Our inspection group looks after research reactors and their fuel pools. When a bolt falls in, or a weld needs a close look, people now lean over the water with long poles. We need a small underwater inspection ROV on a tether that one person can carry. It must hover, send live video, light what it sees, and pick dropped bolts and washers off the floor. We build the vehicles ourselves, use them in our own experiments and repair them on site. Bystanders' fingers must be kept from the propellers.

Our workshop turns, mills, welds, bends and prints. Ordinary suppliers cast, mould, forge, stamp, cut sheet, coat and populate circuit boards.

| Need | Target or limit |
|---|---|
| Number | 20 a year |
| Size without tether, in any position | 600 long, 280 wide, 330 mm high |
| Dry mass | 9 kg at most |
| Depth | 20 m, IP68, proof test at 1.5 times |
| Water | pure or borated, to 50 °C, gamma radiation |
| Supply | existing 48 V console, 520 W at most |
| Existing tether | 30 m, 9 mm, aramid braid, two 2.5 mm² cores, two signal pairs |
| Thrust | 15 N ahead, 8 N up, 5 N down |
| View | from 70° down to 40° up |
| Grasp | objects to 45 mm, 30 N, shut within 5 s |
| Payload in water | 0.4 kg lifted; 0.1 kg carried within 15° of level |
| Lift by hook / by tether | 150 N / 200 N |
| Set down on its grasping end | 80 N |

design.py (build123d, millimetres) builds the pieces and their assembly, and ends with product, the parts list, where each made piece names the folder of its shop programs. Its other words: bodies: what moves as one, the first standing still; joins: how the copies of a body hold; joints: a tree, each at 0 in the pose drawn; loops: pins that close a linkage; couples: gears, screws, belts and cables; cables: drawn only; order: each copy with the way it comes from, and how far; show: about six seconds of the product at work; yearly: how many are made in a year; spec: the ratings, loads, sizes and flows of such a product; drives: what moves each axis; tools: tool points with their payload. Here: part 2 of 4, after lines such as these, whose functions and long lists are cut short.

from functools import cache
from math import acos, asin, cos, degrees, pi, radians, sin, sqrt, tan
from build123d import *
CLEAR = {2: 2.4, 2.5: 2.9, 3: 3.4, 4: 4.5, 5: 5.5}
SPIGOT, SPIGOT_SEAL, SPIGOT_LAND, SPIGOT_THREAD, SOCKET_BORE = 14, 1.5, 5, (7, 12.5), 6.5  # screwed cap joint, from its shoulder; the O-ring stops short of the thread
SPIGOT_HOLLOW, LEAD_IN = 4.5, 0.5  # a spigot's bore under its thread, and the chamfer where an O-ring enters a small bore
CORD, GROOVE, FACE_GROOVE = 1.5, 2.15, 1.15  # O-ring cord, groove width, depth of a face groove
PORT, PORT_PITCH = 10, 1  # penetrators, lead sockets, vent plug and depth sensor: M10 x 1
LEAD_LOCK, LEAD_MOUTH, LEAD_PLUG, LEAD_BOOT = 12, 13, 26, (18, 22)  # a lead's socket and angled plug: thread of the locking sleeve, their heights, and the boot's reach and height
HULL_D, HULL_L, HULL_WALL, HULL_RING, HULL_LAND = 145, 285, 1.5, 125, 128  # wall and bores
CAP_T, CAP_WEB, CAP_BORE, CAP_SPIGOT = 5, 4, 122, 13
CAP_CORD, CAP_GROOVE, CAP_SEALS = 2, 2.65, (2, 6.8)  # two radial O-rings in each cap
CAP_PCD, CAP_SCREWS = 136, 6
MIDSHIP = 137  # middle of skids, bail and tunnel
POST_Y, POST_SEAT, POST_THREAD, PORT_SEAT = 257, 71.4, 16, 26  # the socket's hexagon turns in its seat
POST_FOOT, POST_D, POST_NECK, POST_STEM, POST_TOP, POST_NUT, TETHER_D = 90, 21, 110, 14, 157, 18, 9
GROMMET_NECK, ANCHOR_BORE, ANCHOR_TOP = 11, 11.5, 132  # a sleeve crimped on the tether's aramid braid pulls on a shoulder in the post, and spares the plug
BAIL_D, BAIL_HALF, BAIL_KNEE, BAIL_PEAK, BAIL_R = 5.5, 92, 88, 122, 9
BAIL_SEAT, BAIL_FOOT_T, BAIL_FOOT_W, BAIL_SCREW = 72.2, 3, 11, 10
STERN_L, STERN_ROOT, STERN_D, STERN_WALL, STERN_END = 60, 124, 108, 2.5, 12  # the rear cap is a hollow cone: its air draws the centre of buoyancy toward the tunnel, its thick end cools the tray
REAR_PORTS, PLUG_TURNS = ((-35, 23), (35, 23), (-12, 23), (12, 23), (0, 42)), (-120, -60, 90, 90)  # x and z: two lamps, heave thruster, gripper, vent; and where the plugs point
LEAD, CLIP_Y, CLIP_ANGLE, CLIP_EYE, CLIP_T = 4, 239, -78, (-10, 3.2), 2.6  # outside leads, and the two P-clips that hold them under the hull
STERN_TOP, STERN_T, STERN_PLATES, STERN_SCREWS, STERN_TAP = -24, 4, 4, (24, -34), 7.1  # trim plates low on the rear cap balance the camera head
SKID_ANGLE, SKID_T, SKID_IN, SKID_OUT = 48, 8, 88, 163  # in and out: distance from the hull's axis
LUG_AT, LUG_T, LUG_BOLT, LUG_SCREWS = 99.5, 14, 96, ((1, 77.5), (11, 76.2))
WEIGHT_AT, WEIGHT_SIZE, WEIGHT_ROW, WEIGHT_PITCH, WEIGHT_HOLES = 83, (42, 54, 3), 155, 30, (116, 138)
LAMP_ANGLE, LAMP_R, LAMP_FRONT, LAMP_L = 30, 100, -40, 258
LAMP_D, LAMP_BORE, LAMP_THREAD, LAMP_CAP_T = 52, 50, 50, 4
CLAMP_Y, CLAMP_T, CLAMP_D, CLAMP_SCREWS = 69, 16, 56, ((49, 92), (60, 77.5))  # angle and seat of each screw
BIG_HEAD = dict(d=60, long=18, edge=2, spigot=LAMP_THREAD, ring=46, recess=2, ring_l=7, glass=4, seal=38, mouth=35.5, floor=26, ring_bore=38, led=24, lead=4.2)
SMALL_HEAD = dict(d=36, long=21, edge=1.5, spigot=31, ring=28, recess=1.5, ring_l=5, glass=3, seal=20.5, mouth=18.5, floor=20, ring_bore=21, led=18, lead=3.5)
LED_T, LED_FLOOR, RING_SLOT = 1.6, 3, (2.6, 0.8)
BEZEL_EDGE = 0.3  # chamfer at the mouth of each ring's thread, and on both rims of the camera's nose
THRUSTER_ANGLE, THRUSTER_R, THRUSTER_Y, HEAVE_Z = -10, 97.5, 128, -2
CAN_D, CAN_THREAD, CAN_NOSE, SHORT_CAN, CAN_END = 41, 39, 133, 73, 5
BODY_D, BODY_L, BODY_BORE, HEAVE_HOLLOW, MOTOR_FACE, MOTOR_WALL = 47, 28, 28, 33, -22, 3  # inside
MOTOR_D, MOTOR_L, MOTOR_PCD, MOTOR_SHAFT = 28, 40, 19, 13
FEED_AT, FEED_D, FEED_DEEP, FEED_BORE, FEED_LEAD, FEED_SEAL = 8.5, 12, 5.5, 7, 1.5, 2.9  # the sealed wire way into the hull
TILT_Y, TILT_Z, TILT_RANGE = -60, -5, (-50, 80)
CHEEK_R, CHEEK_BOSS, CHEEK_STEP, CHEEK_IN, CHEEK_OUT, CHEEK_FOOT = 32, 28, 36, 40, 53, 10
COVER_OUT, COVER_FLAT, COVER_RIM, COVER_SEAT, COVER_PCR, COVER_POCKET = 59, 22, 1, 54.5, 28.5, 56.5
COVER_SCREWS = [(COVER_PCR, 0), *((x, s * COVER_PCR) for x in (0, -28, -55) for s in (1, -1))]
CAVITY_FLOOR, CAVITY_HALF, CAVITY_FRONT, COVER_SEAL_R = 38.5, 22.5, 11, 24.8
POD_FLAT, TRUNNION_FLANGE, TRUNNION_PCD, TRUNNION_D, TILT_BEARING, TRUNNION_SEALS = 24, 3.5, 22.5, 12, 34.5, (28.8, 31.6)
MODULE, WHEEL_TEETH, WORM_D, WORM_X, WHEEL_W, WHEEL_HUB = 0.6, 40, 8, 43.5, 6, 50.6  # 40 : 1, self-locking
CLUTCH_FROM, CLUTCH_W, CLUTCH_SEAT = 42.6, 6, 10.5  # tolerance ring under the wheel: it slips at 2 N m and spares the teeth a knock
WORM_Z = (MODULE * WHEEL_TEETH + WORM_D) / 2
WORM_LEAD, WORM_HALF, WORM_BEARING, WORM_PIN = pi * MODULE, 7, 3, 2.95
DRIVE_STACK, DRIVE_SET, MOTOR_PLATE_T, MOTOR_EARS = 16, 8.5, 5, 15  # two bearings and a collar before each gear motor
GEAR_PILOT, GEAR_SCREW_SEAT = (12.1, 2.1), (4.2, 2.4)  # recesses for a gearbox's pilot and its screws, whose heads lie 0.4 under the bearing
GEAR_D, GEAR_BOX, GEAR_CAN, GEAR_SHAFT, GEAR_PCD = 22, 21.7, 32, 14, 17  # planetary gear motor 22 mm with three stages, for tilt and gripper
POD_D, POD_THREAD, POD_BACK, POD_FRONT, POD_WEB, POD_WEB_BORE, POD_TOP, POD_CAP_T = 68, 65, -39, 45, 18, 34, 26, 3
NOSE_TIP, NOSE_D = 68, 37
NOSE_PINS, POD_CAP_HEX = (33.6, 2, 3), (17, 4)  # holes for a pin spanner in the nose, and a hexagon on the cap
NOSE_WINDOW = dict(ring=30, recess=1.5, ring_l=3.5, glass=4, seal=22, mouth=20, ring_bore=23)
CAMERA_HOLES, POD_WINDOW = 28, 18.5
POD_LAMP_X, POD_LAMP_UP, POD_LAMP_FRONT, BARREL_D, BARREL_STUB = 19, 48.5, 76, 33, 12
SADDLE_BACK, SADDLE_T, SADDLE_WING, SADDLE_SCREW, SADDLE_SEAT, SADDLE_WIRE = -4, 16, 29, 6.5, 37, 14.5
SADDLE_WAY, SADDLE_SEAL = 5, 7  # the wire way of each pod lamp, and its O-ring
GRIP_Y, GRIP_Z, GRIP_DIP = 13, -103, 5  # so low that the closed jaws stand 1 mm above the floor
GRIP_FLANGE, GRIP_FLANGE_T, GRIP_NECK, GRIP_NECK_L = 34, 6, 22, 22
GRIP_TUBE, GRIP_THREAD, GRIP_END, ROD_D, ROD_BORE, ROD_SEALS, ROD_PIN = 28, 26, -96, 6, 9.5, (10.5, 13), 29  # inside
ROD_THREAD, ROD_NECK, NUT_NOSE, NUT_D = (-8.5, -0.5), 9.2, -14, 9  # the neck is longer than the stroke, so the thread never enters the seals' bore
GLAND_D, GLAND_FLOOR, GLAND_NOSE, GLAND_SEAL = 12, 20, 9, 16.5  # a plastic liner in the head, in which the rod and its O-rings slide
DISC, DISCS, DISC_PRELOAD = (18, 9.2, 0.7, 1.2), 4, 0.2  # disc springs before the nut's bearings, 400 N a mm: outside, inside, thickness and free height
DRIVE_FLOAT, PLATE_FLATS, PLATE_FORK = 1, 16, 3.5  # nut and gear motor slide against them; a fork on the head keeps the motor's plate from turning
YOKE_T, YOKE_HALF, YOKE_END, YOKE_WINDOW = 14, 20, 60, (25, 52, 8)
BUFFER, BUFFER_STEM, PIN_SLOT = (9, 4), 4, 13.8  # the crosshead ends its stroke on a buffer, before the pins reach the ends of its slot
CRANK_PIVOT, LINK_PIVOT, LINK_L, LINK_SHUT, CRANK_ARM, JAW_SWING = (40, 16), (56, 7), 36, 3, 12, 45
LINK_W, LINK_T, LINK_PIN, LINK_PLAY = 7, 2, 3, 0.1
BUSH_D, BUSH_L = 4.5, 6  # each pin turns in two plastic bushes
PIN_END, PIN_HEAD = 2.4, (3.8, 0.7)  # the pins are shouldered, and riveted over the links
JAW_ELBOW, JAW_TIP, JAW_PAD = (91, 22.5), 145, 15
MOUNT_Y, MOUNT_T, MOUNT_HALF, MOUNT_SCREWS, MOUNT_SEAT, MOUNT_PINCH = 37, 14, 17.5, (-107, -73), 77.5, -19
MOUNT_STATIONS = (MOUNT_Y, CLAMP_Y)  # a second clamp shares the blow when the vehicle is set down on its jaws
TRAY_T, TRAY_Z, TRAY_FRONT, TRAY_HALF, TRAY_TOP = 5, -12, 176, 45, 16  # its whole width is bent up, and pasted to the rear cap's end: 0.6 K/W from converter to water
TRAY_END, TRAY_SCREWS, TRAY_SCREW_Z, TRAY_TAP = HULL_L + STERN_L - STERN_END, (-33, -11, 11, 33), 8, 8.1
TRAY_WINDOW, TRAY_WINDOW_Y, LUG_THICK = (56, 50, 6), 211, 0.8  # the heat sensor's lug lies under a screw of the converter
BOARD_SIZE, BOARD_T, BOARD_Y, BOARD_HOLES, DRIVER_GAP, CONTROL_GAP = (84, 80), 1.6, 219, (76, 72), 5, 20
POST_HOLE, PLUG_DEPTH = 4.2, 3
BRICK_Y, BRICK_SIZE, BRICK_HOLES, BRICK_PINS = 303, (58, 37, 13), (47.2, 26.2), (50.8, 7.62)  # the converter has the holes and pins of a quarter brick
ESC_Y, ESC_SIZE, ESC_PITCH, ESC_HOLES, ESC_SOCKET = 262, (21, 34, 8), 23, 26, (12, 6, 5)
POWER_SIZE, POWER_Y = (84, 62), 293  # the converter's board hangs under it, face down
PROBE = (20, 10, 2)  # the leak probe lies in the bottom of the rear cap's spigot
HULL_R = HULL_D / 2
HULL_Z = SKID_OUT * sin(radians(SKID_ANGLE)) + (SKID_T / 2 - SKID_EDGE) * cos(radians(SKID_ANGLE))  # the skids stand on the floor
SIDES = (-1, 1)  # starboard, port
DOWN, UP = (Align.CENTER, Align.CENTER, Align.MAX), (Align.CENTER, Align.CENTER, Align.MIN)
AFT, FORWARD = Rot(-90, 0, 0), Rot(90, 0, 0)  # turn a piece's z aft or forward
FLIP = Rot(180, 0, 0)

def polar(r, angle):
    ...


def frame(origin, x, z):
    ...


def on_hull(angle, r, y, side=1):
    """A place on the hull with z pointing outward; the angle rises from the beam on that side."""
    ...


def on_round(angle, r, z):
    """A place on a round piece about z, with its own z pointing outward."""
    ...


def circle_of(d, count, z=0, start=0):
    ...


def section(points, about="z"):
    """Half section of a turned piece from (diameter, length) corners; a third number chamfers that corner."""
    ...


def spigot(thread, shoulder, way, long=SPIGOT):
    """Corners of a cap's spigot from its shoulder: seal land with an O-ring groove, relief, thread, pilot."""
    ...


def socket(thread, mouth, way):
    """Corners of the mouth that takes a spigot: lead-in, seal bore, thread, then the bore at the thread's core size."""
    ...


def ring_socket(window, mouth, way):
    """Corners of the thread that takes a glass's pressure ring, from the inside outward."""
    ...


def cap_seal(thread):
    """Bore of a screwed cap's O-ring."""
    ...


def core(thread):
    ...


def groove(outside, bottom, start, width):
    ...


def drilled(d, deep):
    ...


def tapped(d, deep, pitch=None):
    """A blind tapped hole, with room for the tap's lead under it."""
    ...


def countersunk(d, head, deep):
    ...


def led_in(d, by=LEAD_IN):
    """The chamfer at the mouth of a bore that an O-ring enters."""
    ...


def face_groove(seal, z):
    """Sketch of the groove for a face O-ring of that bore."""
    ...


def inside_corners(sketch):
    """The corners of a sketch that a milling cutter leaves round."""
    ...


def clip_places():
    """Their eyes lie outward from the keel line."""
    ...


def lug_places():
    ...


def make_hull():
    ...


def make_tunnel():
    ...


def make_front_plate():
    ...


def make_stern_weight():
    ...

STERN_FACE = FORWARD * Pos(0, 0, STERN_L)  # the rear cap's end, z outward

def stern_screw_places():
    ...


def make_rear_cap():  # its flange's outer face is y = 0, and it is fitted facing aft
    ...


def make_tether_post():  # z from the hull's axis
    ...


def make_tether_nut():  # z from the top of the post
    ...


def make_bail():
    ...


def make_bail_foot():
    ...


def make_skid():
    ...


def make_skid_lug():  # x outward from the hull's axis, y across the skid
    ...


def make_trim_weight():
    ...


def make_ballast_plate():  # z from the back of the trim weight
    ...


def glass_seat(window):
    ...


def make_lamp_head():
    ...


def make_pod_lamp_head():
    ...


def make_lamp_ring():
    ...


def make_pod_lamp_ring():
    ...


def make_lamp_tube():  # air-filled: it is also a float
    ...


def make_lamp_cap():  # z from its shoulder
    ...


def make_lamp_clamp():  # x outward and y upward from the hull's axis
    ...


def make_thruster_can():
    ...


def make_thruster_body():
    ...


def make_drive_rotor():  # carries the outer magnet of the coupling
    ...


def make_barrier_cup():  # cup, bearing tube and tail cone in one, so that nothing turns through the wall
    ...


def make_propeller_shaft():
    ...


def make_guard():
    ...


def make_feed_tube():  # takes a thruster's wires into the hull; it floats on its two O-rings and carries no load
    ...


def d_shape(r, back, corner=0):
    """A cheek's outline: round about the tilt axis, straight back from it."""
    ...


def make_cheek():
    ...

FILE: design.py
def make_cheek_cover():
    rim = CHEEK_OUT + COVER_RIM
    with BuildPart() as cover:
        with BuildSketch(Plane.YZ):
            Polygon((0, CHEEK_OUT), (-CHEEK_R, CHEEK_OUT), (-CHEEK_R, rim), (-COVER_FLAT, COVER_OUT), (0, COVER_OUT), align=None)
        revolve(axis=Axis.Z, revolution_arc=180)
        with BuildSketch(Plane.YZ):
            Polygon((-CHEEK_R, CHEEK_OUT), (CHEEK_R, CHEEK_OUT), (CHEEK_R, rim), (COVER_FLAT, COVER_OUT), (-COVER_FLAT, COVER_OUT), (-CHEEK_R, rim), align=None)
        extrude(amount=TILT_Y)
        extrude(Pos(0, 0, CHEEK_OUT) * d_shape(CAVITY_HALF, TILT_Y + CHEEK_FOOT, 5.5), amount=COVER_POCKET - CHEEK_OUT, mode=Mode.SUBTRACT)
        with Locations(*((x, y, COVER_OUT) for x, y in COVER_SCREWS)):
            drilled(4.2, COVER_OUT - COVER_SEAT)
            drilled(CLEAR[2], COVER_OUT - CHEEK_OUT)
    return cover.part


DRIVE_END, WIRE_END = WHEEL_HUB + 2.2, TILT_BEARING + 8
BEARING_CLIP = (11.5, TILT_BEARING + 5, 1.1)


def trunnion(end, grooves):
    d, flange = TRUNNION_D, POD_FLAT + TRUNNION_FLANGE
    with BuildPart() as part:
        revolve(section([(6.03, POD_FLAT - 6), (d - 0.04, POD_FLAT - 6, 0.5), *groove(d - 0.04, 9.5, POD_FLAT - 4.2, 2), (d - 0.04, POD_FLAT), (31, POD_FLAT), (31, flange, 0.3), (d, flange),
                         *(p for at in TRUNNION_SEALS for p in groove(d, 9.5, at, 2)), *(p for sizes in grooves for p in groove(d, *sizes)), (d, end, 0.4), (6.03, end)]), Axis.Z)
        with Locations(*circle_of(TRUNNION_PCD, 4, flange, 45)):
            countersunk(3, 6.7, TRUNNION_FLANGE)
    return part.part


def make_drive_trunnion():
    return trunnion(DRIVE_END, [BEARING_CLIP, (CLUTCH_SEAT, CLUTCH_FROM - 0.1, CLUTCH_W + 0.2), (11.5, WHEEL_HUB, 1.1)])


def make_wire_trunnion():
    return trunnion(WIRE_END, [BEARING_CLIP])


WHEEL_HELIX = degrees(acos(pi * WORM_D / sqrt((pi * WORM_D) ** 2 + WORM_LEAD ** 2)))
WHEEL_FROM, BACKLASH = WORM_X - WHEEL_W / 2 + 0.1, 0.12


def make_worm_wheel():
    pitch_r = MODULE * WHEEL_TEETH / 2
    base, root, tip = pitch_r * cos(radians(20)), pitch_r - 1.25 * MODULE, pitch_r + MODULE
    involute = lambda r: tan(acos(min(base / r, 1))) - acos(min(base / r, 1))
    half = lambda r: degrees((pi * MODULE / 2 - BACKLASH) / (2 * pitch_r) + involute(pitch_r) - involute(r))
    twist = degrees(WHEEL_W * tan(radians(WHEEL_HELIX)) / pitch_r)
    with BuildSketch(Plane.XY.offset(WHEEL_FROM)) as teeth:
        with BuildLine():
            for k in range(WHEEL_TEETH):
                at = 360 * k / WHEEL_TEETH
                rise, fall = ([polar(r, at + s * half(r)) for r in (root, pitch_r, tip)] for s in SIDES)
                ThreePointArc(*rise)
                Line(rise[2], fall[2])
                ThreePointArc(*fall)
                Line(fall[0], polar(root, at + 360 / WHEEL_TEETH - half(root)))
        make_face()
    with BuildPart() as wheel:
        add(Solid.extrude_linear_with_rotation(teeth.sketch.face(), (0, 0, WHEEL_FROM), (0, 0, WHEEL_W), twist))
        with Locations((0, 0, WHEEL_HUB)):
            Cylinder(9.5, WHEEL_HUB - WHEEL_FROM - 1, align=DOWN)
            drilled(TRUNNION_D + 0.02, WHEEL_HUB)
        with Locations(Pos(0, 0, WHEEL_FROM) * FLIP):
            led_in(TRUNNION_D + 0.02)
    return wheel.part


def motor_end(start):
    """Corners of a shaft's driven end, from its first bearing on: journal, collar, journal, and the socket for the gear motor's shaft."""
    end = start + DRIVE_STACK
    return [(WORM_TIP, start - 0.4), (10, start), (10, start + 5), (12.5, start + 5), (12.5, end - 5), (10, end - 5), (10, end, 0.3), (4.02, end)]


WORM_ROOT, WORM_TIP = WORM_D - 2.5 * MODULE, WORM_D + 2 * MODULE
WORM_GAP = pi * MODULE / 2 - 2.5 * MODULE * tan(radians(20))  # width of the groove's floor


def make_worm():  # z is the hull's y
    front, back, end = TILT_Y - WORM_HALF, TILT_Y + WORM_HALF, WORM_BEARING + DRIVE_STACK
    tip, start = TILT_Y - CAVITY_FRONT - 5.5, TILT_Y - 5 * WORM_LEAD
    flank = (WORM_TIP - WORM_ROOT) / 2 + 0.1
    with BuildPart() as turn:
        with BuildLine():
            Helix(WORM_LEAD, WORM_LEAD, WORM_D / 2, center=(0, 0, start))
        with BuildSketch(Plane.XZ):
            Polygon(*((WORM_ROOT / 2 + up, start + s * (WORM_GAP / 2 + up * tan(radians(20)))) for up, s in ((0, 1), (0, -1), (flank, -1), (flank, 1))), align=None)
        sweep(is_frenet=True)
    with BuildPart() as worm:
        revolve(section([(0, tip + 1.04), (1.2, tip), (WORM_PIN, tip, 0.3), (WORM_PIN, front), (WORM_TIP, front), (WORM_TIP, back), (WORM_ROOT - 0.3, back), (WORM_ROOT - 0.3, back + 4), (WORM_TIP, back + 4),
                         *motor_end(WORM_BEARING), (4.02, end - 11), (0, end - 11)]), Axis.Z)
        for k in range(10):
            add(Pos(0, 0, k * WORM_LEAD) * turn.part, mode=Mode.SUBTRACT)
        with Locations(on_round(0, 6.25, WORM_BEARING + DRIVE_SET)):
            drilled(3, 6.25)
    return worm.part


def motor_plate(outline, ears):  # z = 0 lies on the bearing, the gear motor stands behind
    with BuildPart() as plate:
        extrude(outline, amount=MOTOR_PLATE_T)
        with Locations(FLIP):
            drilled(6, MOTOR_PLATE_T)
            drilled(14, 0.3)
        with Locations((0, 0, MOTOR_PLATE_T)):
            drilled(*GEAR_PILOT)
        with Locations(*(p * FLIP for p in circle_of(GEAR_PCD, 2, 0, 90))):
            drilled(*GEAR_SCREW_SEAT)
            drilled(CLEAR[2], MOTOR_PLATE_T)
        if ears:
            with Locations(*(p * FLIP for p in circle_of(2 * MOTOR_EARS, 2))):
                drilled(CLEAR[2.5], MOTOR_PLATE_T)
    return plate.part


def make_tilt_motor_plate():
    with BuildSketch() as outline:
        SlotOverall(2 * MOTOR_EARS + 7, 24)
    return motor_plate(outline.sketch, True)


def make_grip_motor_plate():
    with BuildSketch() as outline:
        Circle(core(GRIP_THREAD) / 2 - 0.05)
        Rectangle(PLATE_FLATS, GRIP_THREAD, mode=Mode.INTERSECT)
    return motor_plate(outline.sketch, False)


# Camera pod; origin on the tilt axis, z forward, y up

def pod_window(side):
    """The web is cut away below the camera's bore, and behind the lamp bracket above it."""
    with BuildSketch() as window:
        Circle(core(POD_THREAD) / 2 - 0.5)
        with Locations((0, side * (POD_D / 2 + POD_WINDOW))):
            Rectangle(POD_D, POD_D, mode=Mode.INTERSECT)
        fillet(window.vertices(), 5.2)
    return window.sketch


def make_pod():
    bore = core(POD_THREAD)
    with BuildPart() as pod:
        revolve(section([(POD_D, POD_BACK), *socket(POD_THREAD, POD_BACK, 1), (bore, -POD_WEB), (POD_WEB_BORE, -POD_WEB), (POD_WEB_BORE, POD_WEB), (bore, POD_WEB),
                         *socket(POD_THREAD, POD_FRONT, -1)[::-1], (POD_D, POD_FRONT)]), Axis.Z)
        for side, end in ((-1, POD_WEB), (1, SADDLE_BACK - 2)):
            extrude(Pos(0, 0, -POD_WEB) * pod_window(side), amount=POD_WEB + end, mode=Mode.SUBTRACT)
        for s in SIDES:  # trunnion seats
            with Locations(Rot(0, s * 90, 0) * Pos(0, 0, POD_FLAT)):
                Cylinder(16, POD_D / 2, align=UP, mode=Mode.SUBTRACT)
                drilled(TRUNNION_D, 10)
                led_in(TRUNNION_D)
                with PolarLocations(TRUNNION_PCD / 2, 4, 45):
                    tapped(3, 5.5)
        with Locations(Pos(0, POD_TOP, SADDLE_BACK + SADDLE_T / 2) * AFT):  # seat of the lamp bracket
            Box(POD_D, SADDLE_T + 0.2, 10, align=UP, mode=Mode.SUBTRACT)
            with GridLocations(2 * SADDLE_SCREW, 0, 2, 1):
                tapped(3, 6.5)
            with GridLocations(2 * SADDLE_WIRE, 0, 2, 1):
                drilled(SADDLE_WAY, POD_TOP - 2)
        with Locations((0, 0, POD_WEB)):
            with GridLocations(CAMERA_HOLES, CAMERA_HOLES, 2, 2):
                tapped(2, 4.6)
    return pod.part


def make_nose():
    window, seat, hollow = NOSE_WINDOW, NOSE_TIP - glass_seat(NOSE_WINDOW), POD_THREAD - SPIGOT_HOLLOW
    with BuildPart() as nose:
        revolve(section([(NOSE_D, NOSE_TIP, BEZEL_EDGE), (POD_D, POD_FRONT + 1), (POD_D, POD_FRONT, BEZEL_EDGE), *spigot(POD_THREAD, POD_FRONT, -1), (hollow, POD_FRONT - SPIGOT), (hollow, POD_FRONT + 3.5),
                         (NOSE_D + 12, seat - 3), (window["mouth"], seat - 3), (window["mouth"], seat), (core(window["ring"]), seat), *ring_socket(window, NOSE_TIP, -1)]), Axis.Z)
        extrude(face_groove(window["seal"], seat), amount=-FACE_GROOVE, mode=Mode.SUBTRACT)
        with Locations(*circle_of(NOSE_PINS[0], 2, NOSE_TIP, 90)):
            drilled(*NOSE_PINS[1:])
    return nose.part


def make_pod_cap():  # z from its shoulder
    with BuildPart() as cap:
        revolve(section([(0, -POD_CAP_T), (POD_D, -POD_CAP_T, 1.5), (POD_D, 0), *spigot(POD_THREAD, 0, 1), (POD_THREAD - SPIGOT_HOLLOW, SPIGOT), (POD_THREAD - SPIGOT_HOLLOW, -1), (0, -1)]), Axis.Z)
        with BuildSketch(Plane.XY.offset(-POD_CAP_T)):
            RegularPolygon(POD_CAP_HEX[0] / 2, 6, major_radius=False)
        extrude(amount=-POD_CAP_HEX[1])
    return cap.part


def make_lamp_bracket():
    front, middle, wing = SADDLE_BACK + SADDLE_T, SADDLE_BACK + SADDLE_T / 2, sqrt((POD_D / 2) ** 2 - SADDLE_WING ** 2)
    with BuildPart() as bracket:
        with BuildSketch(Plane.XY.offset(SADDLE_BACK)) as outline:
            half = [(SADDLE_WING, wing), (SADDLE_WING + 1.5, wing + 1), (POD_LAMP_X + 1, POD_TOP + 10), (POD_LAMP_X + 1, POD_LAMP_UP + 8)]
            Polygon(*half, *((-x, y) for x, y in reversed(half)), align=None)
            with Locations(*((s * POD_LAMP_X, POD_LAMP_UP) for s in SIDES)):
                Circle(BARREL_D / 2)
            fillet(inside_corners(outline.sketch_local), 2.6)
        extrude(amount=SADDLE_T)
        with BuildSketch(Plane.XY.offset(SADDLE_BACK)):
            Circle(POD_D / 2 + 0.1)
            with Locations((0, POD_TOP)):
                Rectangle(POD_D, POD_D, align=(Align.CENTER, Align.MIN), mode=Mode.SUBTRACT)
        extrude(amount=SADDLE_T, mode=Mode.SUBTRACT)
        for s in SIDES:  # a lamp is screwed in with its lead hanging out behind, where it is then fed down and plugged over
            with Locations((s * POD_LAMP_X, POD_LAMP_UP, front)):
                drilled(BARREL_STUB, SADDLE_T)
            extrude(Pos(s * POD_LAMP_X, POD_LAMP_UP) * face_groove(18, front), amount=-FACE_GROOVE, mode=Mode.SUBTRACT)
            below = Pos(s * SADDLE_WIRE, POD_TOP, middle) * FORWARD
            with Locations(below):
                drilled(SADDLE_WAY, POD_LAMP_UP - POD_TOP)
            extrude(below * face_groove(SADDLE_SEAL, 0), amount=-FACE_GROOVE, mode=Mode.SUBTRACT)
            with Locations(Pos(s * SADDLE_SCREW, POD_LAMP_UP + BARREL_D / 2, middle) * AFT):
                drilled(6, POD_LAMP_UP + BARREL_D / 2 - SADDLE_SEAT)
                drilled(CLEAR[3], 45)
    return bracket.part


BARREL_END = POD_LAMP_FRONT - SADDLE_BACK - SADDLE_T


def make_pod_lamp_barrel():  # z aft from the lamp's front face
    front, thread = SMALL_HEAD["long"], SMALL_HEAD["spigot"]
    with BuildPart() as barrel:
        revolve(section([(BARREL_D, front), *socket(thread, front, 1), (core(thread), BARREL_END - 2.5), (6, BARREL_END - 2.5), (6, BARREL_END + 6), (BARREL_STUB, BARREL_END + 6, 0.6),
                         (BARREL_STUB, BARREL_END + 1.5), (BARREL_STUB - 1.6, BARREL_END + 1.5), (BARREL_STUB - 1.6, BARREL_END), (BARREL_D, BARREL_END, 0.8)]), Axis.Z)
    return barrel.part


# Gripper; round pieces have z forward, flat ones x forward and y outward

PLAN = frame((0, 0, 0), (0, 0, 1), (0, 1, 0))
REACH = Vector(*polar(LINK_L, LINK_SHUT))
ARM = Vector(*polar(CRANK_ARM, -90 - JAW_SWING / 2))
STROKE = -2 * ARM.X
CRANK_PINS = [Vector(CRANK_PIVOT) + v for v in (Vector(), REACH, ARM)]
LINK_PINS = [Vector(LINK_PIVOT) + v for v in (Vector(), REACH)]
GRIP_PLATE = -GRIP_FLANGE_T - DRIVE_STACK
SPRING_SEAT = DISCS * DISC[3] - DISC_PRELOAD - GRIP_FLANGE_T
ROD_END = CRANK_PINS[2].X - 3.2


def make_grip_head():
    back, front, half = YOKE_WINDOW
    with BuildPart() as head:
        revolve(section([(GRIP_NECK, GRIP_NECK_L), (GRIP_NECK, 0), (GRIP_FLANGE, 0, 0.8), (GRIP_FLANGE, -GRIP_FLANGE_T, 0.3), *spigot(GRIP_THREAD, -GRIP_FLANGE_T, -1, DRIVE_STACK + PLATE_FORK),
                         (19, GRIP_PLATE - PLATE_FORK, 0.3), (19, SPRING_SEAT), (GLAND_D + 1, SPRING_SEAT), (GLAND_D + 1, ROD_BORE - 1), (GLAND_D, ROD_BORE), (GLAND_D, GLAND_FLOOR),
                         (0, GLAND_FLOOR), (0, GRIP_NECK_L)]), Axis.Z)
        with Locations((0, 0, GRIP_PLATE + DRIVE_FLOAT)):
            Box(PLATE_FLATS + 0.1, GRIP_FLANGE, DRIVE_FLOAT + PLATE_FORK, align=DOWN, mode=Mode.SUBTRACT)  # the fork
        with BuildSketch(Plane(PLAN)) as yoke:
            side = [(GRIP_NECK_L, GRIP_NECK / 2), (GRIP_NECK_L + 1.5, GRIP_NECK / 2), (CRANK_PIVOT[0] - 7, YOKE_HALF), (CRANK_PIVOT[0] + 5, YOKE_HALF), (YOKE_END, LINK_PIVOT[1] + 4)]
            Polygon(*((x, -y) for x, y in side), *reversed(side), align=None)
            fillet([v for v in yoke.vertices() if v.X > GRIP_NECK_L + 1], 3)
            with Locations(((back + front) / 2, 0)):
                RectangleRounded(front - back, 2 * half, 2.6, mode=Mode.SUBTRACT)
            with Locations(*((x, s * y) for x, y in (CRANK_PIVOT, LINK_PIVOT) for s in SIDES)):
                Circle(BUSH_D / 2, mode=Mode.SUBTRACT)
        extrude(amount=YOKE_T / 2, both=True)
        with Locations((0, 0, back + 1)):
            drilled(GLAND_NOSE + 0.2, back)
        with Locations((0, 0, YOKE_END)):
            drilled(BUFFER_STEM, YOKE_END - front)
    return head.part


def make_rod_liner():  # the press closes its bore by 0.05
    d, bore, end = GLAND_D + 0.07, ROD_D + 0.1, YOKE_WINDOW[0]
    with BuildPart() as liner:
        revolve(section([(bore, ROD_BORE, LEAD_IN), (d, ROD_BORE), *groove(d, GLAND_D - 2.5, GLAND_SEAL, GROOVE), (d, GLAND_FLOOR, 0.3), (GLAND_NOSE, GLAND_FLOOR), (GLAND_NOSE, end, 0.3), (bore, end)]), Axis.Z)
    return liner.part


def make_grip_tube():
    mouth, seat = -GRIP_FLANGE_T, GRIP_PLATE - MOTOR_PLATE_T  # the disc springs hold the motor's plate on this seat
    with BuildPart() as tube:
        revolve(section([(GRIP_TUBE, mouth), *socket(GRIP_THREAD, mouth, -1), (core(GRIP_THREAD), seat), (23.5, seat), (23.5, GRIP_END + 5), (PORT, GRIP_END + 5), (PORT, GRIP_END), (GRIP_TUBE, GRIP_END, 1.5)]), Axis.Z)
    return tube.part


def make_drive_nut():  # z runs aft from its first bearing
    with BuildPart() as nut:
        revolve(section([(NUT_D, NUT_NOSE, 0.4), (NUT_D, 0), (10, 0, 0.3), *motor_end(0)[2:], (4.02, 6), (5, 6), (5, 4.2), (ROD_D, 4.2), (ROD_D, NUT_NOSE)]), Axis.Z)
        with Locations(on_round(0, 6.25, DRIVE_SET)):
            drilled(3, 6.25)
    return nut.part


def make_push_rod():  # M6 at the back
    d, (start, end) = ROD_D - 0.03, ROD_THREAD
    with BuildPart() as rod:
        revolve(section([(0, start), (ROD_D, start, 0.6), (ROD_D, end), (4.6, end), (4.6, ROD_NECK), (d, ROD_NECK), *(p for at in ROD_SEALS for p in groove(d, 4.5, at, 1.5)),
                         (d, ROD_END, 0.4), (0, ROD_END)]), Axis.Z)
        with Locations(on_round(90, 3, ROD_PIN)):
            drilled(2, ROD_D)
    return rod.part


def make_crosshead():
    slot, back = CRANK_PINS[2].X, YOKE_WINDOW[0] + 0.5
    with BuildPart() as block:
        with BuildSketch():
            with Locations(((back + slot + 4) / 2, 0)):
                RectangleRounded(slot + 4 - back, 2 * YOKE_WINDOW[2] - 0.2, 2.6)
            with Locations((slot, 0)):
                SlotOverall(PIN_SLOT, LINK_PIN + 0.1, rotation=90, mode=Mode.SUBTRACT)
            with Locations((ROD_PIN, 0)):
                Circle(1, mode=Mode.SUBTRACT)
        extrude(amount=5, both=True)
        with Locations(Pos(back, 0) * Rot(0, -90, 0)):
            drilled(ROD_D, ROD_END - back)
    return block.part


def link_plate(pins):
    with BuildPart() as plate:
        with BuildSketch():
            for end in pins[1:]:
                SlotCenterPoint((pins[0] + end) / 2, end, LINK_W)
            with Locations(*pins):
                Circle(PIN_END / 2, mode=Mode.SUBTRACT)
        extrude(amount=LINK_T / 2, both=True)
    return plate.part


def make_crank():
    return link_plate(CRANK_PINS)


def make_link():
    return link_plate(LINK_PINS)


def link_pin(head, high):
    shoulder, end = YOKE_T / 2 + LINK_PLAY, PIN_END - 0.02
    half = [(LINK_PIN, shoulder), (end, shoulder), (end, shoulder + LINK_T), *[(head, shoulder + LINK_T)] * (head > end), (head, shoulder + LINK_T + high, 0.25), (0, shoulder + LINK_T + high)]
    with BuildPart() as pin:
        revolve(section([*((d, -z, *cut) for d, z, *cut in reversed(half)), *half]), Axis.Z)
    return pin.part


def make_link_pin():
    return link_pin(*PIN_HEAD)


def link_pin_blank():
    return link_pin(PIN_END - 0.02, PIN_HEAD[1] * (PIN_HEAD[0] / PIN_END) ** 2)


def make_jaw():
    outer, inner, face = CRANK_PINS[1], LINK_PINS[1], 0.05
    with BuildPart() as jaw:
        with BuildSketch() as outline:
            Polygon((outer.X - 4.5, outer.Y - 3), (inner.X - 1, inner.Y - 4.5), (inner.X + 5, inner.Y - 4.5), (inner.X + 6, inner.Y + 5), (JAW_TIP - JAW_PAD, face), (JAW_TIP, face),
                    (JAW_TIP, 2.5), JAW_ELBOW, (outer.X - 4.5, JAW_ELBOW[1]), align=None)
            fillet(inside_corners(outline.sketch_local), 3.2)
            fillet([v for v in outline.vertices() if v.X < inner.X + 5.5 and (v.X < outer.X or v.Y < inner.Y)], 2.5)
            with Locations(*((JAW_TIP - 4 * k, -2) for k in (1, 2, 3))):
                Circle(2.6, mode=Mode.SUBTRACT)  # gripping grooves
            with Locations(outer, inner):
                Circle(BUSH_D / 2, mode=Mode.SUBTRACT)
        extrude(amount=YOKE_T / 2, both=True)
    return jaw.part


GRIP_AXIS = Pos(0, GRIP_Y, GRIP_Z) * Rot(GRIP_DIP, 0, 0) * FORWARD


def mount_z(y):
    return GRIP_Z + (y - GRIP_Y) * tan(radians(GRIP_DIP))


def grip_mount(y):  # about the hull's axis, y from its own middle
    z = mount_z(y)
    with BuildPart() as mount:
        with BuildSketch(Plane.XZ) as outline:
            with Locations((0, z)):
                Circle(MOUNT_HALF + 0.5)
                Rectangle(2 * MOUNT_HALF + 1, 40, align=(Align.CENTER, Align.MIN))
                with Locations((MOUNT_PINCH + 4, 0)):
                    Rectangle(16, 15)
            for angle in MOUNT_SCREWS:
                with Locations(Rot(0, 0, angle) * Pos(MOUNT_SEAT, 0)):
                    Rectangle(12, 10, align=(Align.MAX, Align.CENTER))
            Circle(HULL_R, mode=Mode.SUBTRACT)
            fillet(inside_corners(outline.sketch_local), 2.6)
            with Locations((MOUNT_PINCH + 2, z - 1.5)):
                Rectangle(14, 3, mode=Mode.SUBTRACT)  # the slit
        extrude(amount=MOUNT_T / 2, both=True)
        with Locations(Pos(0, -y, 0) * GRIP_AXIS):
            drilled(GRIP_TUBE + 0.04, -GRIP_END)
        with Locations(*(on_hull(angle, MOUNT_SEAT, 0) for angle in MOUNT_SCREWS)):
            drilled(CLEAR[4], 8)
            Cylinder(3.8, 16, align=UP, mode=Mode.SUBTRACT)
        with Locations(Pos(MOUNT_PINCH, 0, z - 7.5) * FLIP):
            drilled(CLEAR[3], 5)
            Cylinder(3, 4, align=UP, mode=Mode.SUBTRACT)
        with Locations(Pos(MOUNT_PINCH, 0, z) * FLIP):
            tapped(3, 7.3)
    return mount.part


def make_grip_mount():
    return grip_mount(MOUNT_STATIONS[0])


def make_rear_grip_mount():
    return grip_mount(MOUNT_STATIONS[1])


# Electronics

def board_holes():
    return [(sx * BOARD_HOLES[0] / 2, sy * BOARD_HOLES[1] / 2) for sx in SIDES for sy in SIDES]


def brick_holes():
    return [(sx * BRICK_HOLES[0] / 2, sy * BRICK_HOLES[1] / 2) for sx in SIDES for sy in SIDES]


def power_holes():
    return [(x, BRICK_Y - POWER_Y + y) for x, y in brick_holes()]


def brick_pins():
    """x, y and hole of the converter's pins on its board: plus, enable and minus of its input, minus and plus of its output."""
    row, pitch = BRICK_PINS[0] / 2, BRICK_PINS[1]
    return [(s * row, BRICK_Y - POWER_Y + k * pitch, d) for s, k, d in ((-1, -1, 1.3), (-1, 0, 1.3), (-1, 1, 1.3), (1, 1, 1.8), (1, -1, 1.8))]


def esc_holes():
    return [(k * ESC_PITCH, ESC_Y + s * ESC_HOLES / 2) for k in (-1, 0, 1) for s in SIDES]


def tray_holes():
    """x, y and diameter of the holes for the boards' posts, the converter and the three thruster drivers."""
    return [(x, BOARD_Y + y, POST_HOLE) for x, y in board_holes()] + [(x, BRICK_Y + y, CLEAR[3]) for x, y in brick_holes()] + [(x, y, CLEAR[2.5]) for x, y in esc_holes()]


def make_tray():  # about the hull's axis
    with BuildPart() as tray:
        with BuildSketch(Plane.YZ) as side:
            Polygon((TRAY_FRONT, TRAY_Z), (TRAY_END, TRAY_Z), (TRAY_END, TRAY_TOP), (TRAY_END - TRAY_T, TRAY_TOP), (TRAY_END - TRAY_T, TRAY_Z + TRAY_T), (TRAY_FRONT, TRAY_Z + TRAY_T), align=None)
            for inset, radius in ((0, 2 * TRAY_T), (TRAY_T, TRAY_T)):
                fillet(side.vertices().sort_by_distance((TRAY_END - inset, TRAY_Z + inset, 0))[0], radius)
        extrude(amount=TRAY_HALF, both=True)
        fillet(tray.edges().filter_by(Axis.Z).group_by(Axis.Y)[0], 3)
        with BuildSketch(Plane.XY.offset(TRAY_Z)):
            with Locations((0, TRAY_WINDOW_Y)):
                RectangleRounded(*TRAY_WINDOW)
            for x, y, d in tray_holes():
                with Locations((x, y)):
                    Circle(d / 2)
        extrude(amount=TRAY_T, mode=Mode.SUBTRACT)
        with Locations(*(Pos(x, TRAY_END, TRAY_SCREW_Z) * AFT for x in TRAY_SCREWS)):
            drilled(CLEAR[4], TRAY_T)
    return tray.part


def bare_board(size, holes, pins=()):
    with BuildPart() as board:
        with BuildSketch():
            RectangleRounded(*size, 3)
            with Locations(*holes):
                Circle(1.6, mode=Mode.SUBTRACT)
            for x, y, d in pins:
                with Locations((x, y)):
                    Circle(d / 2, mode=Mode.SUBTRACT)
        extrude(amount=BOARD_T)
    return board.part


def make_power_board():
    return bare_board(POWER_SIZE, power_holes(), brick_pins())


def make_driver_board():
    return bare_board(BOARD_SIZE, board_holes())


def make_control_board():
    return bare_board(BOARD_SIZE, board_holes())


# Bought parts

def hex_socket(flats, deep):
    with BuildSketch() as key:
        RegularPolygon(flats / 2, 6, major_radius=False)
    return Solid.extrude(key.face(), (0, 0, -deep))


@cache
def make_screw(kind, d, long):
    """ISO 4762 cap, ISO 7380 button, ISO 10642 countersunk and ISO 4026 set screws."""
    shank, key = [(0, -long), (d, -long, 0.12 * d)], {2: 1.5, 2.5: 2, 3: 2.5, 4: 3, 5: 4}[d]
    if kind == "ISO4762":
        head, top = {2: 3.8, 2.5: 4.5, 3: 5.5, 4: 7, 5: 8.5}[d], d
        corners = [(d, 0), (head, 0), (head, top, 0.1 * d)]
    elif kind == "ISO7380":
        head, top, key = 1.9 * d, 0.55 * d, key - 0.5
        corners = [(d, 0), (head, 0), (head, 0.15 * top), (0.9 * head, 0.4 * top), (0.7 * head, 0.78 * top), (0.45 * head, top)]
    elif kind == "ISO4026":
        top, key, corners = 0, d / 2, [(d, 0)]
    else:
        head, top, key = 6.7, 0, key - 0.5
        corners = [(d, (d - head) / 2), (head, 0)]
    with BuildPart() as screw:
        revolve(section([*shank, *corners, (0, top)]), Axis.Z)
        add(Pos(0, 0, top) * hex_socket(key, 0.45 * d), mode=Mode.SUBTRACT)
    return screw.part


@cache
def make_ring(bore, outside, long):
    """Bearing rings, bushes, magnets and glasses, standing on z = 0."""
    with BuildPart() as ring:
        revolve(section([(bore, 0), (outside, 0, 0.2), (outside, long, 0.2), (bore, long)]), Axis.Z)
    return ring.part

def make_inner_ring(bore, outside):
    return make_ring(bore, bore + 0.32 * (outside - bore), 5)


def make_outer_ring(bore, outside):
    return make_ring(bore + 0.32 * (outside - bore) + 0.4, outside, 5)


@cache
def make_o_ring(bore, cord=CORD):
    with BuildPart() as ring:
        Torus((bore + cord) / 2, cord / 2)
    return ring.part


def make_laid_o_ring(outline):
    path = outline.wire()
    with BuildPart() as ring:
        with BuildSketch(Plane(path @ 0, z_dir=path % 0)):
            Circle(CORD / 2)
        sweep(path=path)
    return ring.part


def make_tolerance_ring():  # a split band with 14 sprung ribs
    with BuildPart() as ring:
        with BuildSketch():
            Circle(CLUTCH_SEAT / 2 + 0.25)
            with PolarLocations(CLUTCH_SEAT / 2, 14, 180 / 14):
                Circle(0.8)
                Circle(0.55, mode=Mode.SUBTRACT)
            Circle(CLUTCH_SEAT / 2 - 0.01, mode=Mode.SUBTRACT)
            Rectangle(TRUNNION_D, 0.4, align=(Align.MIN, Align.CENTER), mode=Mode.SUBTRACT)
        extrude(amount=CLUTCH_W)
    return ring.part


def make_disc_spring():  # unloaded, with its outer edge on z = 0
    outside, inside, thick, high = DISC
    with BuildPart() as disc:
        revolve(section([(outside, 0), (outside, thick), (inside, high), (inside, high - thick)]), Axis.Z)
    return disc.part


def make_heat_sensor():  # its lead leaves along x
    with BuildPart() as lug:
        with BuildSketch():
            Circle(2.75)
            Rectangle(7, 3, align=(Align.MIN, Align.CENTER))
            Circle(1.6, mode=Mode.SUBTRACT)
        extrude(amount=LUG_THICK)
        with Locations(on_round(0, 5, 1.8)):
            Cylinder(1.8, 8, align=UP)
    return lug.part


def make_leak_probe():  # bent to the bore of the rear cap, about its axis
    wide, long, thick = PROBE
    with BuildPart() as probe:
        with BuildSketch(Plane.XZ):
            Circle(CAP_BORE / 2)
            Circle(CAP_BORE / 2 - thick, mode=Mode.SUBTRACT)
            Rectangle(wide, CAP_BORE, align=(Align.CENTER, Align.MAX), mode=Mode.INTERSECT)
        extrude(amount=long / 2, both=True)
    return probe.part


def make_insert():
    with BuildPart() as insert:
        revolve(section([(3, 0), (4, 0), (4, -4), (3, -4)]), Axis.Z)
    return insert.part


def make_spring_pin():  # ISO 8752 2 x 10, its slot along x
    with BuildPart() as pin:
        revolve(section([(1.2, 0), (1.6, 0), (2, -0.45), (2, -9.55), (1.6, -10), (1.2, -10)]), Axis.Z)
        Box(2, 0.24, 10, align=(Align.MIN, Align.CENTER, Align.MAX), mode=Mode.SUBTRACT)
    return pin.part


def make_p_clip():  # its screw stands at the origin, and the cable runs along y
    band, bend = 1.2, 1.6
    r, upper = (LEAD + band) / 2, CLIP_T - band / 2
    fall = degrees(asin((CLIP_EYE[1] - upper - bend) / (r + bend)))
    knee = CLIP_EYE[0] + polar(r + bend, fall)[0]
    with BuildPart() as clip:
        with BuildLine(Plane.XZ):
            Line((5, band / 2), (CLIP_EYE[0], band / 2))
            CenterArc(CLIP_EYE, r, -90, -270 - fall)
            CenterArc((knee, upper + bend), bend, 180 - fall, 90 + fall)
            Line((knee, upper), (5, upper))
        with BuildSketch(Plane((5, 0, band / 2), x_dir=(0, 1, 0), z_dir=(-1, 0, 0))):
            Rectangle(10, band)
        sweep()
        Cylinder(2.2, 10, mode=Mode.SUBTRACT)
        fillet(clip.edges().filter_by(Axis.Z).group_by(Axis.X)[-1], 4)
    return clip.part


def make_circlip(inside, outside):
    with BuildPart() as clip:
        with BuildSketch():
            Circle(outside / 2)
            Circle(inside / 2, mode=Mode.SUBTRACT)
            with Locations((outside / 2, 0)):
                Rectangle(outside, 2.5, mode=Mode.SUBTRACT)
        extrude(amount=1)
    return clip.part


def make_hex_part(flats, high, corners):
    """A hexagon on z = 0, with a turned section above and below it."""
    with BuildPart() as part:
        with BuildSketch():
            RegularPolygon(flats / 2, 6, major_radius=False)
            Circle(flats / 2 - 0.6, mode=Mode.SUBTRACT)
        extrude(amount=high)
        revolve(section(corners), Axis.Z)
    return part.part


def make_bulkhead(bore, nose, inner=6):
    """Penetrator, vent plug or depth sensor: M10 x 1, with a recess for an O-ring under its head."""
    return make_hex_part(16, 5, [(bore, -inner), (PORT, -inner, 0.5), (PORT, FACE_GROOVE), (14.2, FACE_GROOVE), (14.2, 0), (15.5, 0), (15.5, 5), (11, 5), (11, 5 + nose, 0.8), (bore, 5 + nose)])


def make_lead_socket():
    return make_hex_part(16, 5, [(0, -6), (PORT, -6, 0.5), (PORT, FACE_GROOVE), (14.2, FACE_GROOVE), (14.2, 0), (15.5, 0), (15.5, 5), (LEAD_LOCK, 5), (LEAD_LOCK, LEAD_MOUTH, 0.6), (8, LEAD_MOUTH), (8, 5), (0, 5)])


def make_lead_plug():  # z from the face that its socket stands on
    with BuildPart() as plug:
        revolve(section([(0, 5), (7.9, 5, 0.5), (7.9, LEAD_MOUTH), (LEAD_LOCK, LEAD_MOUTH), (LEAD_LOCK, 6), (15, 6, 0.5), (15, 18, 1), (11, 18), (11, LEAD_PLUG, 0.5), (0, LEAD_PLUG)]), Axis.Z)
        with Locations(on_round(0, 0, LEAD_BOOT[1])):
            Cone(3.4, 2.8, LEAD_BOOT[0], align=UP)
    return plug.part


def make_screw_plug():
    """M12 x 1, with a recess for an O-ring under its head."""
    with BuildPart() as plug:
        revolve(section([(0, -5), (BARREL_STUB, -5, 0.6), (BARREL_STUB, FACE_GROOVE), (16.2, FACE_GROOVE), (16.2, 0), (18, 0), (18, 3.5, 0.6), (0, 3.5)]), Axis.Z)
        add(Pos(0, 0, 3.5) * hex_socket(6, 4), mode=Mode.SUBTRACT)
    return plug.part


def make_tether_socket():
    high = POST_FOOT - POST_SEAT
    return make_hex_part(21, high, [(0, -8), (POST_THREAD, -8, 0.8), (POST_THREAD, FACE_GROOVE), (19.6, FACE_GROOVE), (19.6, 0), (20.5, 0), (20.5, high), (18, high), (18, high + 8, 0.6),
                                    (12, high + 8), (12, high), (0, high)])


def make_tether_plug():
    with BuildPart() as plug:
        revolve(section([(0, 0), (11.9, 0, 0.5), (11.9, 8), (16, 8), (16, POST_NECK - 2 - POST_FOOT, 1), (0, POST_NECK - 2 - POST_FOOT)]), Axis.Z)
    return plug.part


def make_tether_anchor():  # z from the hull's axis; it has three crimps
    d, foot = ANCHOR_BORE - 0.1, POST_NECK - 2
    with BuildPart() as anchor:
        revolve(section([(TETHER_D, foot), (d, foot, 0.3), *(p for k in range(3) for p in groove(d, d - 0.8, foot + 3 + 7 * k, 4)), (d, ANCHOR_TOP, 0.2), (TETHER_D, ANCHOR_TOP)]), Axis.Z)
    return anchor.part


def make_grommet():  # z from the top of the post; the nut squeezes its collar
    with BuildPart() as grommet:
        revolve(section([(TETHER_D, -0.3), (12.8, -0.3, 0.2), (12.8, 4.3, 0.2), (GROMMET_NECK - 0.1, 4.3), (GROMMET_NECK - 0.1, 6.5, 0.3), (TETHER_D, 6.5)]), Axis.Z)
    return grommet.part


def make_buffer():  # z from the face that it sits on; its stem is pushed into a hole
    (d, high), stem = BUFFER, BUFFER_STEM + 0.2
    with BuildPart() as buffer:
        revolve(section([(0, -high), (d, -high, 0.8), (d, 0), (stem, 0), (stem, 5, 0.6), (0, 5)]), Axis.Z)
    return buffer.part


def make_lock_nut():
    return make_hex_part(7, 3.2, [(4, 0), (6.6, 0), (6.6, 4.5), (5.6, 5), (4, 5)])


def make_standoff():
    with BuildPart() as standoff:
        Cylinder(0.59 * 5.5, CONTROL_GAP, align=UP)
        chamfer(standoff.edges().filter_by(GeomType.CIRCLE), 0.44)
        with BuildSketch():
            RegularPolygon(5.5 / 2, 6, major_radius=False, rotation=30)
        extrude(amount=CONTROL_GAP, mode=Mode.INTERSECT)
        with Locations((0, 0, CONTROL_GAP)):
            drilled(3, 6)
        revolve(section([(0, 0), (2.35, 0), (2.35, -0.75), (3, -0.75), (3, -6, 0.3), (0, -6)]), Axis.Z)  # stud
    return standoff.part


def flatted_shaft(back, long, flat=8):
    with BuildPart() as shaft:
        revolve(section([(0, -back), (4, -back), (4, long, 0.4), (0, long)]), Axis.Z)
        with Locations((3.5, 0, long)):
            Box(4, 4, flat, align=DOWN, mode=Mode.SUBTRACT)
    return shaft.part


def make_gearbox():
    with BuildPart() as box:
        Cylinder(GEAR_D / 2, GEAR_BOX, align=DOWN)
        chamfer(box.edges(), 0.4)
        with BuildSketch(Plane.XY.offset(-5), Plane.XY.offset(2 - GEAR_BOX)):
            Circle(GEAR_D / 2)
            Circle(GEAR_D / 2 - 0.4, mode=Mode.SUBTRACT)
        extrude(amount=0.5, mode=Mode.SUBTRACT)  # joints of front cover, ring gear and motor flange
        Cylinder(6, 2, align=UP)
        with PolarLocations(GEAR_PCD / 2, 4, 45):
            drilled(2, 4)
        Cylinder(2.1, 8, mode=Mode.SUBTRACT)
    return box.part


def make_gear_motor():
    d, end = GEAR_D - 0.1, -GEAR_BOX - GEAR_CAN
    with BuildPart() as motor:
        with Locations((0, 0, end)):
            Cylinder(d / 2, GEAR_CAN, align=UP)
        fillet(motor.edges().group_by(Axis.Z)[0], d * 0.03)
        with Locations((0, 0, end + GEAR_CAN * 0.45)):
            Cylinder(d / 2 + 0.08, GEAR_CAN * 0.6)  # flux ring
        with Locations((0, 0, end - 1)):
            Cylinder(d * 0.16, 2)  # rear bearing
        with Locations(*((s * d * 0.33, 0, end - 2.5) for s in SIDES)):
            Box(0.5, d * 0.09, 7)  # terminals
    return motor.part


def make_thruster_motor():  # the stator in its case
    with BuildPart() as motor:
        revolve(section([(4.2, 1.5), (10, 1.5), (10, 0), (MOTOR_D, 0, 0.5), (MOTOR_D, -MOTOR_L, 0.5), (0, -MOTOR_L), (0, 2 - MOTOR_L), (4.2, 2 - MOTOR_L), (4.2, 6 - MOTOR_L),
                         (14, 6 - MOTOR_L), (14, -6), (4.2, -6)]), Axis.Z)
        with PolarLocations(MOTOR_PCD / 2, 3):
            drilled(2.5, 4.5)
    return motor.part


def make_thruster_rotor():
    with BuildPart() as rotor:
        add(flatted_shaft(MOTOR_L - 2, MOTOR_SHAFT, 8.5))
        with Locations((0, 0, -MOTOR_L / 2)):
            Cylinder(6.5, MOTOR_L - 12.2)
    return rotor.part


def make_led_board(head):  # z from its back, toward the glass
    with BuildPart() as led:
        Cylinder(head["led"] / 2, LED_T, align=UP)
        Cylinder(2.2, LED_T + 1.5, align=UP)
        with Locations(*circle_of(head["led"] - 4.4, 2, LED_T)):
            drilled(2.2, LED_T)
        with Locations((0, 2.5 - head["led"] / 2, LED_T)):
            drilled(3, LED_T)
    return led.part


def make_reflector(head):  # z from the LED board's face
    high, rim = head["floor"] - LED_T - glass_seat(head), head["mouth"] - 0.1
    with BuildPart() as reflector:
        revolve(section([(5, 0), (7, 0), (8.5, 2.6), (rim * 0.75, high * 0.6), (rim, high - 0.5), (rim, high), (rim - 1.6, high), (rim * 0.75 - 1.6, high * 0.6 + 0.3), (6.9, 2.9)]), Axis.Z)
    return reflector.part


def make_camera():  # z from the pod's web
    with BuildPart() as camera:
        with BuildSketch():
            RectangleRounded(CAMERA_HOLES + 6, CAMERA_HOLES + 6, 3)
            with GridLocations(CAMERA_HOLES, CAMERA_HOLES, 2, 2):
                Circle(1.1, mode=Mode.SUBTRACT)
        extrude(amount=2)
        Box(22, 30, 18, align=UP)
        Box(10, 5, 5, align=DOWN)  # keyed socket
        revolve(section([(0, 18), (18, 18), (18, 39.5, 0.5), (14, 39.5), (11, 38), (0, 38.5)]), Axis.Z)
    return camera.part


def make_module(width, long, high, holes=(), d=0):
    """A potted or boxed module under z = 0, with tapped holes in its base."""
    with BuildPart() as module:
        Box(width, long, high, align=DOWN)
        chamfer(module.edges().group_by(Axis.Z)[0], min(0.8, high / 3))
        if holes:
            with Locations(*holes):
                drilled(d, 5.5)
    return module.part


def make_converter():  # its base plate is z = 0, and its holes are tapped through
    with BuildPart() as converter:
        add(make_module(*BRICK_SIZE))
        with Locations(*brick_holes()):
            drilled(3, BRICK_SIZE[2])
    return converter.part


def make_thruster_driver():
    with BuildPart() as driver:
        add(make_module(*ESC_SIZE, [(0, s * ESC_HOLES / 2) for s in SIDES], 2.5))
        with Locations((0, -ESC_HOLES / 2, -ESC_SIZE[2])):
            Box(*ESC_SOCKET, align=DOWN)  # keyed socket for the motor
    return driver.part


# Where the units stand
HULL = Pos(0, 0, HULL_Z)
REAR = HULL * Pos(0, HULL_L, 0) * Rot(0, 0, 180)
REAR_FACE = [HULL * Pos(x, HULL_L + STERN_L, z) * AFT for x, z in REAR_PORTS]
TUNNEL = HULL * Pos(0, MIDSHIP, 0)
POST = HULL * Pos(0, POST_Y, 0)
CLIPS = [HULL * p for p in clip_places()]
SENSOR = HULL * on_hull(-90, POST_SEAT, POST_Y)
FEET = [HULL * Pos(0, MIDSHIP, BAIL_SEAT) * Rot(0, 0, turn) * Pos(0, BAIL_HALF + BAIL_SCREW / 2) for turn in (180, 0)]
SKIDS = [HULL * frame((0, MIDSHIP, 0), (0, -s, 0), (s * sin(radians(SKID_ANGLE)), 0, cos(radians(SKID_ANGLE)))) for s in SIDES]
LUGS = [HULL * p for p in lug_places()]
WEIGHTS = [p * Pos(-s * WEIGHT_AT, 0, -SKID_T / 2 - WEIGHT_SIZE[2]) for p, s in zip(SKIDS, SIDES)]
LAMPS = [HULL * Pos(s * polar(LAMP_R, LAMP_ANGLE)[0], LAMP_FRONT, polar(LAMP_R, LAMP_ANGLE)[1]) * AFT for s in SIDES]
CLAMPS = [HULL * frame((0, CLAMP_Y, 0), (s, 0, 0), (0, -s, 0)) for s in SIDES]
PODS = [HULL * frame((s * x, THRUSTER_Y, z), (-s * x, 0, -z), (0, 1, 0)) for s in SIDES for x, z in [polar(THRUSTER_R, THRUSTER_ANGLE)]]
HEAVE = HULL * Pos(0, MIDSHIP, HEAVE_Z)
THRUSTERS = [*PODS, HEAVE]
FEEDS = [HULL * on_hull(THRUSTER_ANGLE, (THRUSTER_R - BODY_D / 2 + HULL_R) / 2, THRUSTER_Y + FEED_AT, s) for s in SIDES]
POD = HULL * Pos(0, TILT_Y, TILT_Z) * FORWARD
CHEEKS = [HULL * frame((0, TILT_Y, TILT_Z), (0, -1, 0), (s, 0, 0)) for s in SIDES]
WORM = HULL * Pos(-WORM_X, 0, TILT_Z + WORM_Z) * AFT
WORM_PHASE = Rot(0, 0, 90 - 360 * (WORM_X - WHEEL_FROM) * tan(radians(WHEEL_HELIX)) / WORM_LEAD)  # a groove over the wheel's top tooth
POD_LAMPS = [POD * Pos(s * POD_LAMP_X, POD_LAMP_UP, POD_LAMP_FRONT) * FLIP for s in SIDES]
BRACKET_PLUGS = [POD * Pos(s * POD_LAMP_X, POD_LAMP_UP, SADDLE_BACK) * FLIP for s in SIDES]
WINDOW = POD * Pos(0, 0, NOSE_TIP) * FLIP
GRIP = HULL * GRIP_AXIS
FINGERS = [GRIP * PLAN * FLIP, GRIP * PLAN]
DRIVES = [WORM * Pos(0, 0, WORM_BEARING), GRIP * Pos(0, 0, -GRIP_FLANGE_T) * FLIP]  # z aft from the first bearing: tilt, gripper
GEAR_MOTORS = [p * Pos(0, 0, DRIVE_STACK + MOTOR_PLATE_T) * FLIP for p in DRIVES]
DRIVER = HULL * Pos(0, BOARD_Y, TRAY_Z + TRAY_T + DRIVER_GAP)
CONTROL = DRIVER * Pos(0, 0, BOARD_T + CONTROL_GAP)
POWER = HULL * Pos(0, POWER_Y, TRAY_Z - BRICK_SIZE[2]) * Rot(0, 180, 0)
LEAD_SOCKETS = REAR_FACE[:4]
LEAD_PLUGS = [p * Rot(0, 0, turn) for p, turn in zip(LEAD_SOCKETS, PLUG_TURNS)]
BRICK_SCREWS = [HULL * Pos(x, BRICK_Y + y, TRAY_Z + TRAY_T) for x, y in brick_holes()]
LEAK_PROBE = HULL * Pos(0, HULL_L - CAP_T - CAP_SPIGOT / 2, 0)
BUSH_SIDES = [p * Pos(0, 0, s * (YOKE_T - BUSH_L) / 2 - BUSH_L / 2) for p in FINGERS for s in SIDES]  # the bushes in each finger's two faces
PENETRATORS = [*(p * Pos(0, 0, LAMP_L) for p in LAMPS), HEAVE * Pos(0, 0, -SHORT_CAN) * FLIP, GRIP * Pos(0, 0, GRIP_END) * FLIP]
SEAL_AT = SPIGOT_SEAL + GROOVE / 2
FACE_SEAL = FACE_GROOVE - CORD / 2


def up(z):
    return Pos(0, 0, z)


if __name__ == "__main__":
    (hull, tunnel, front_plate, rear_cap, tether_post, tether_nut, bail, bail_foot, skid, skid_lug, trim_weight) = (
        make_hull(), make_tunnel(), make_front_plate(), make_rear_cap(), make_tether_post(), make_tether_nut(), make_bail(), make_bail_foot(), make_skid(), make_skid_lug(), make_trim_weight())
    (lamp_head_big, lamp_ring, lamp_tube, lamp_cap, lamp_clamp, pod_lamp_head, pod_lamp_ring, pod_lamp_barrel) = (
        make_lamp_head(), make_lamp_ring(), make_lamp_tube(), make_lamp_cap(), make_lamp_clamp(), make_pod_lamp_head(), make_pod_lamp_ring(), make_pod_lamp_barrel())
    (can, body, drive_rotor, barrier_cup, propeller_shaft, guard, feed_tube, cheek, cheek_cover, crank, link, jaw) = (
        make_thruster_can(), make_thruster_body(), make_drive_rotor(), make_barrier_cup(), make_propeller_shaft(), make_guard(), make_feed_tube(), make_cheek(), make_cheek_cover(),
        make_crank(), make_link(), make_jaw())
    motor, motor_rotor, penetrator = make_thruster_motor(), make_thruster_rotor(), make_bulkhead(4.2, 7)
    assembly = Compound(children=[
        HULL * hull,  # Hull-1
        TUNNEL * tunnel,  # Tunnel-1
        HULL * front_plate,  # Front plate-1
        REAR * rear_cap,  # Rear cap-1
        *[p * Pos(0, CAP_T + at + CAP_GROOVE / 2, 0) * AFT * make_o_ring(125, CAP_CORD) for p in (HULL, REAR) for at in CAP_SEALS],  # Cap seal
        *[p * FORWARD * q * make_screw("ISO10642", 3, 12) for p in (HULL, REAR) for q in circle_of(CAP_PCD, CAP_SCREWS)],  # Cap screw
        *[REAR * STERN_FACE * up(k * STERN_T) * plate for plate in [make_stern_weight()] for k in range(STERN_PLATES)],  # Stern weight
        *[REAR * p * up(STERN_PLATES * STERN_T) * make_screw("ISO4762", 4, 22) for p in stern_screw_places()],  # Stern screw
        *[p * penetrator for p in PENETRATORS],  # Penetrator
        *[p * part for part in [make_lead_socket()] for p in LEAD_SOCKETS],  # Lead socket
        *[p * part for part in [make_lead_plug()] for p in LEAD_PLUGS],  # Lead plug
        REAR_FACE[4] * make_bulkhead(0, 2),  # Vent plug-1
        SENSOR * make_bulkhead(0, 12, 8),  # Depth sensor-1
        *[p * up(FACE_SEAL) * make_o_ring(10) for p in (*PENETRATORS, *REAR_FACE, SENSOR)],  # Port seal
        POST * up(POST_SEAT) * make_tether_socket(),  # Tether socket-1
        POST * up(POST_SEAT + FACE_SEAL) * make_o_ring(16),  # Socket seal-1
        POST * up(POST_FOOT) * make_tether_plug(),  # Tether plug-1
        POST * make_tether_anchor(),  # Tether anchor-1
        POST * tether_post,  # Tether post-1
        POST * up(POST_TOP) * make_grommet(),  # Tether grommet-1
        POST * up(POST_TOP) * tether_nut,  # Tether nut-1
        HULL * Pos(0, MIDSHIP, 0) * bail,  # Bail-1
        *[p * bail_foot for p in FEET],  # Bail foot
        *[p * Pos(0, BAIL_SCREW / 2, BAIL_FOOT_T) * make_screw("ISO4762", 4, 8) for p in FEET],  # Bail screw
        *[p * skid for p in SKIDS],  # Skid
        *[p * skid_lug for p in LUGS],  # Skid lug
        *[p * Pos(seat, n) * Rot(0, 90, 0) * make_screw("ISO4762", 4, 10) for p in LUGS for n, seat in LUG_SCREWS],  # Lug screw
        *[p * Pos(LUG_BOLT, -10) * FORWARD * make_screw("ISO4762", 5, 14) for p in LUGS],  # Skid screw
        *[p * trim_weight for p in WEIGHTS],  # Trim weight
        *[p * Pos(s * WEIGHT_PITCH / 2, WEIGHT_ROW) * FLIP * make_screw("ISO7380", 4, 10) for p in WEIGHTS for s in SIDES],  # Weight screw
        WEIGHTS[1] * make_ballast_plate(),  # Ballast plate-1
        *[WEIGHTS[1] * Pos(0, y, WEIGHT_SIZE[2]) * make_screw("ISO7380", 4, 10) for y in WEIGHT_HOLES],  # Ballast screw
        *[p * lamp_clamp for p in CLAMPS],  # Lamp clamp
        *[p * on_round(*CLAMP_SCREWS[0], 0) * make_screw("ISO4762", 4, 25) for p in CLAMPS],  # Clamp screw
        *[p * on_round(*CLAMP_SCREWS[1], 0) * make_screw("ISO4762", 4, 10) for p in CLAMPS],  # Clamp foot screw
        *[p * lamp_tube for p in LAMPS],  # Lamp tube
        *[p * lamp_head_big for p in LAMPS],  # Lamp head
        *[p * up(LAMP_L - LAMP_CAP_T) * lamp_cap for p in LAMPS],  # Lamp cap
        *[p * up(z) * make_o_ring(cap_seal(LAMP_THREAD)) for p in LAMPS for z in (BIG_HEAD["long"] + SEAL_AT, LAMP_L - LAMP_CAP_T - SEAL_AT)],  # Lamp tube seal
        *[p * up(BIG_HEAD["floor"]) * FLIP * led for led in [make_led_board(BIG_HEAD)] for p in LAMPS],  # Lamp LED
        *[p * up(BIG_HEAD["floor"] - LED_T) * FLIP * cone for cone in [make_reflector(BIG_HEAD)] for p in LAMPS],  # Lamp reflector
        *[p * up(glass_seat(BIG_HEAD) + FACE_SEAL) * make_o_ring(BIG_HEAD["seal"]) for p in LAMPS],  # Lamp glass seal
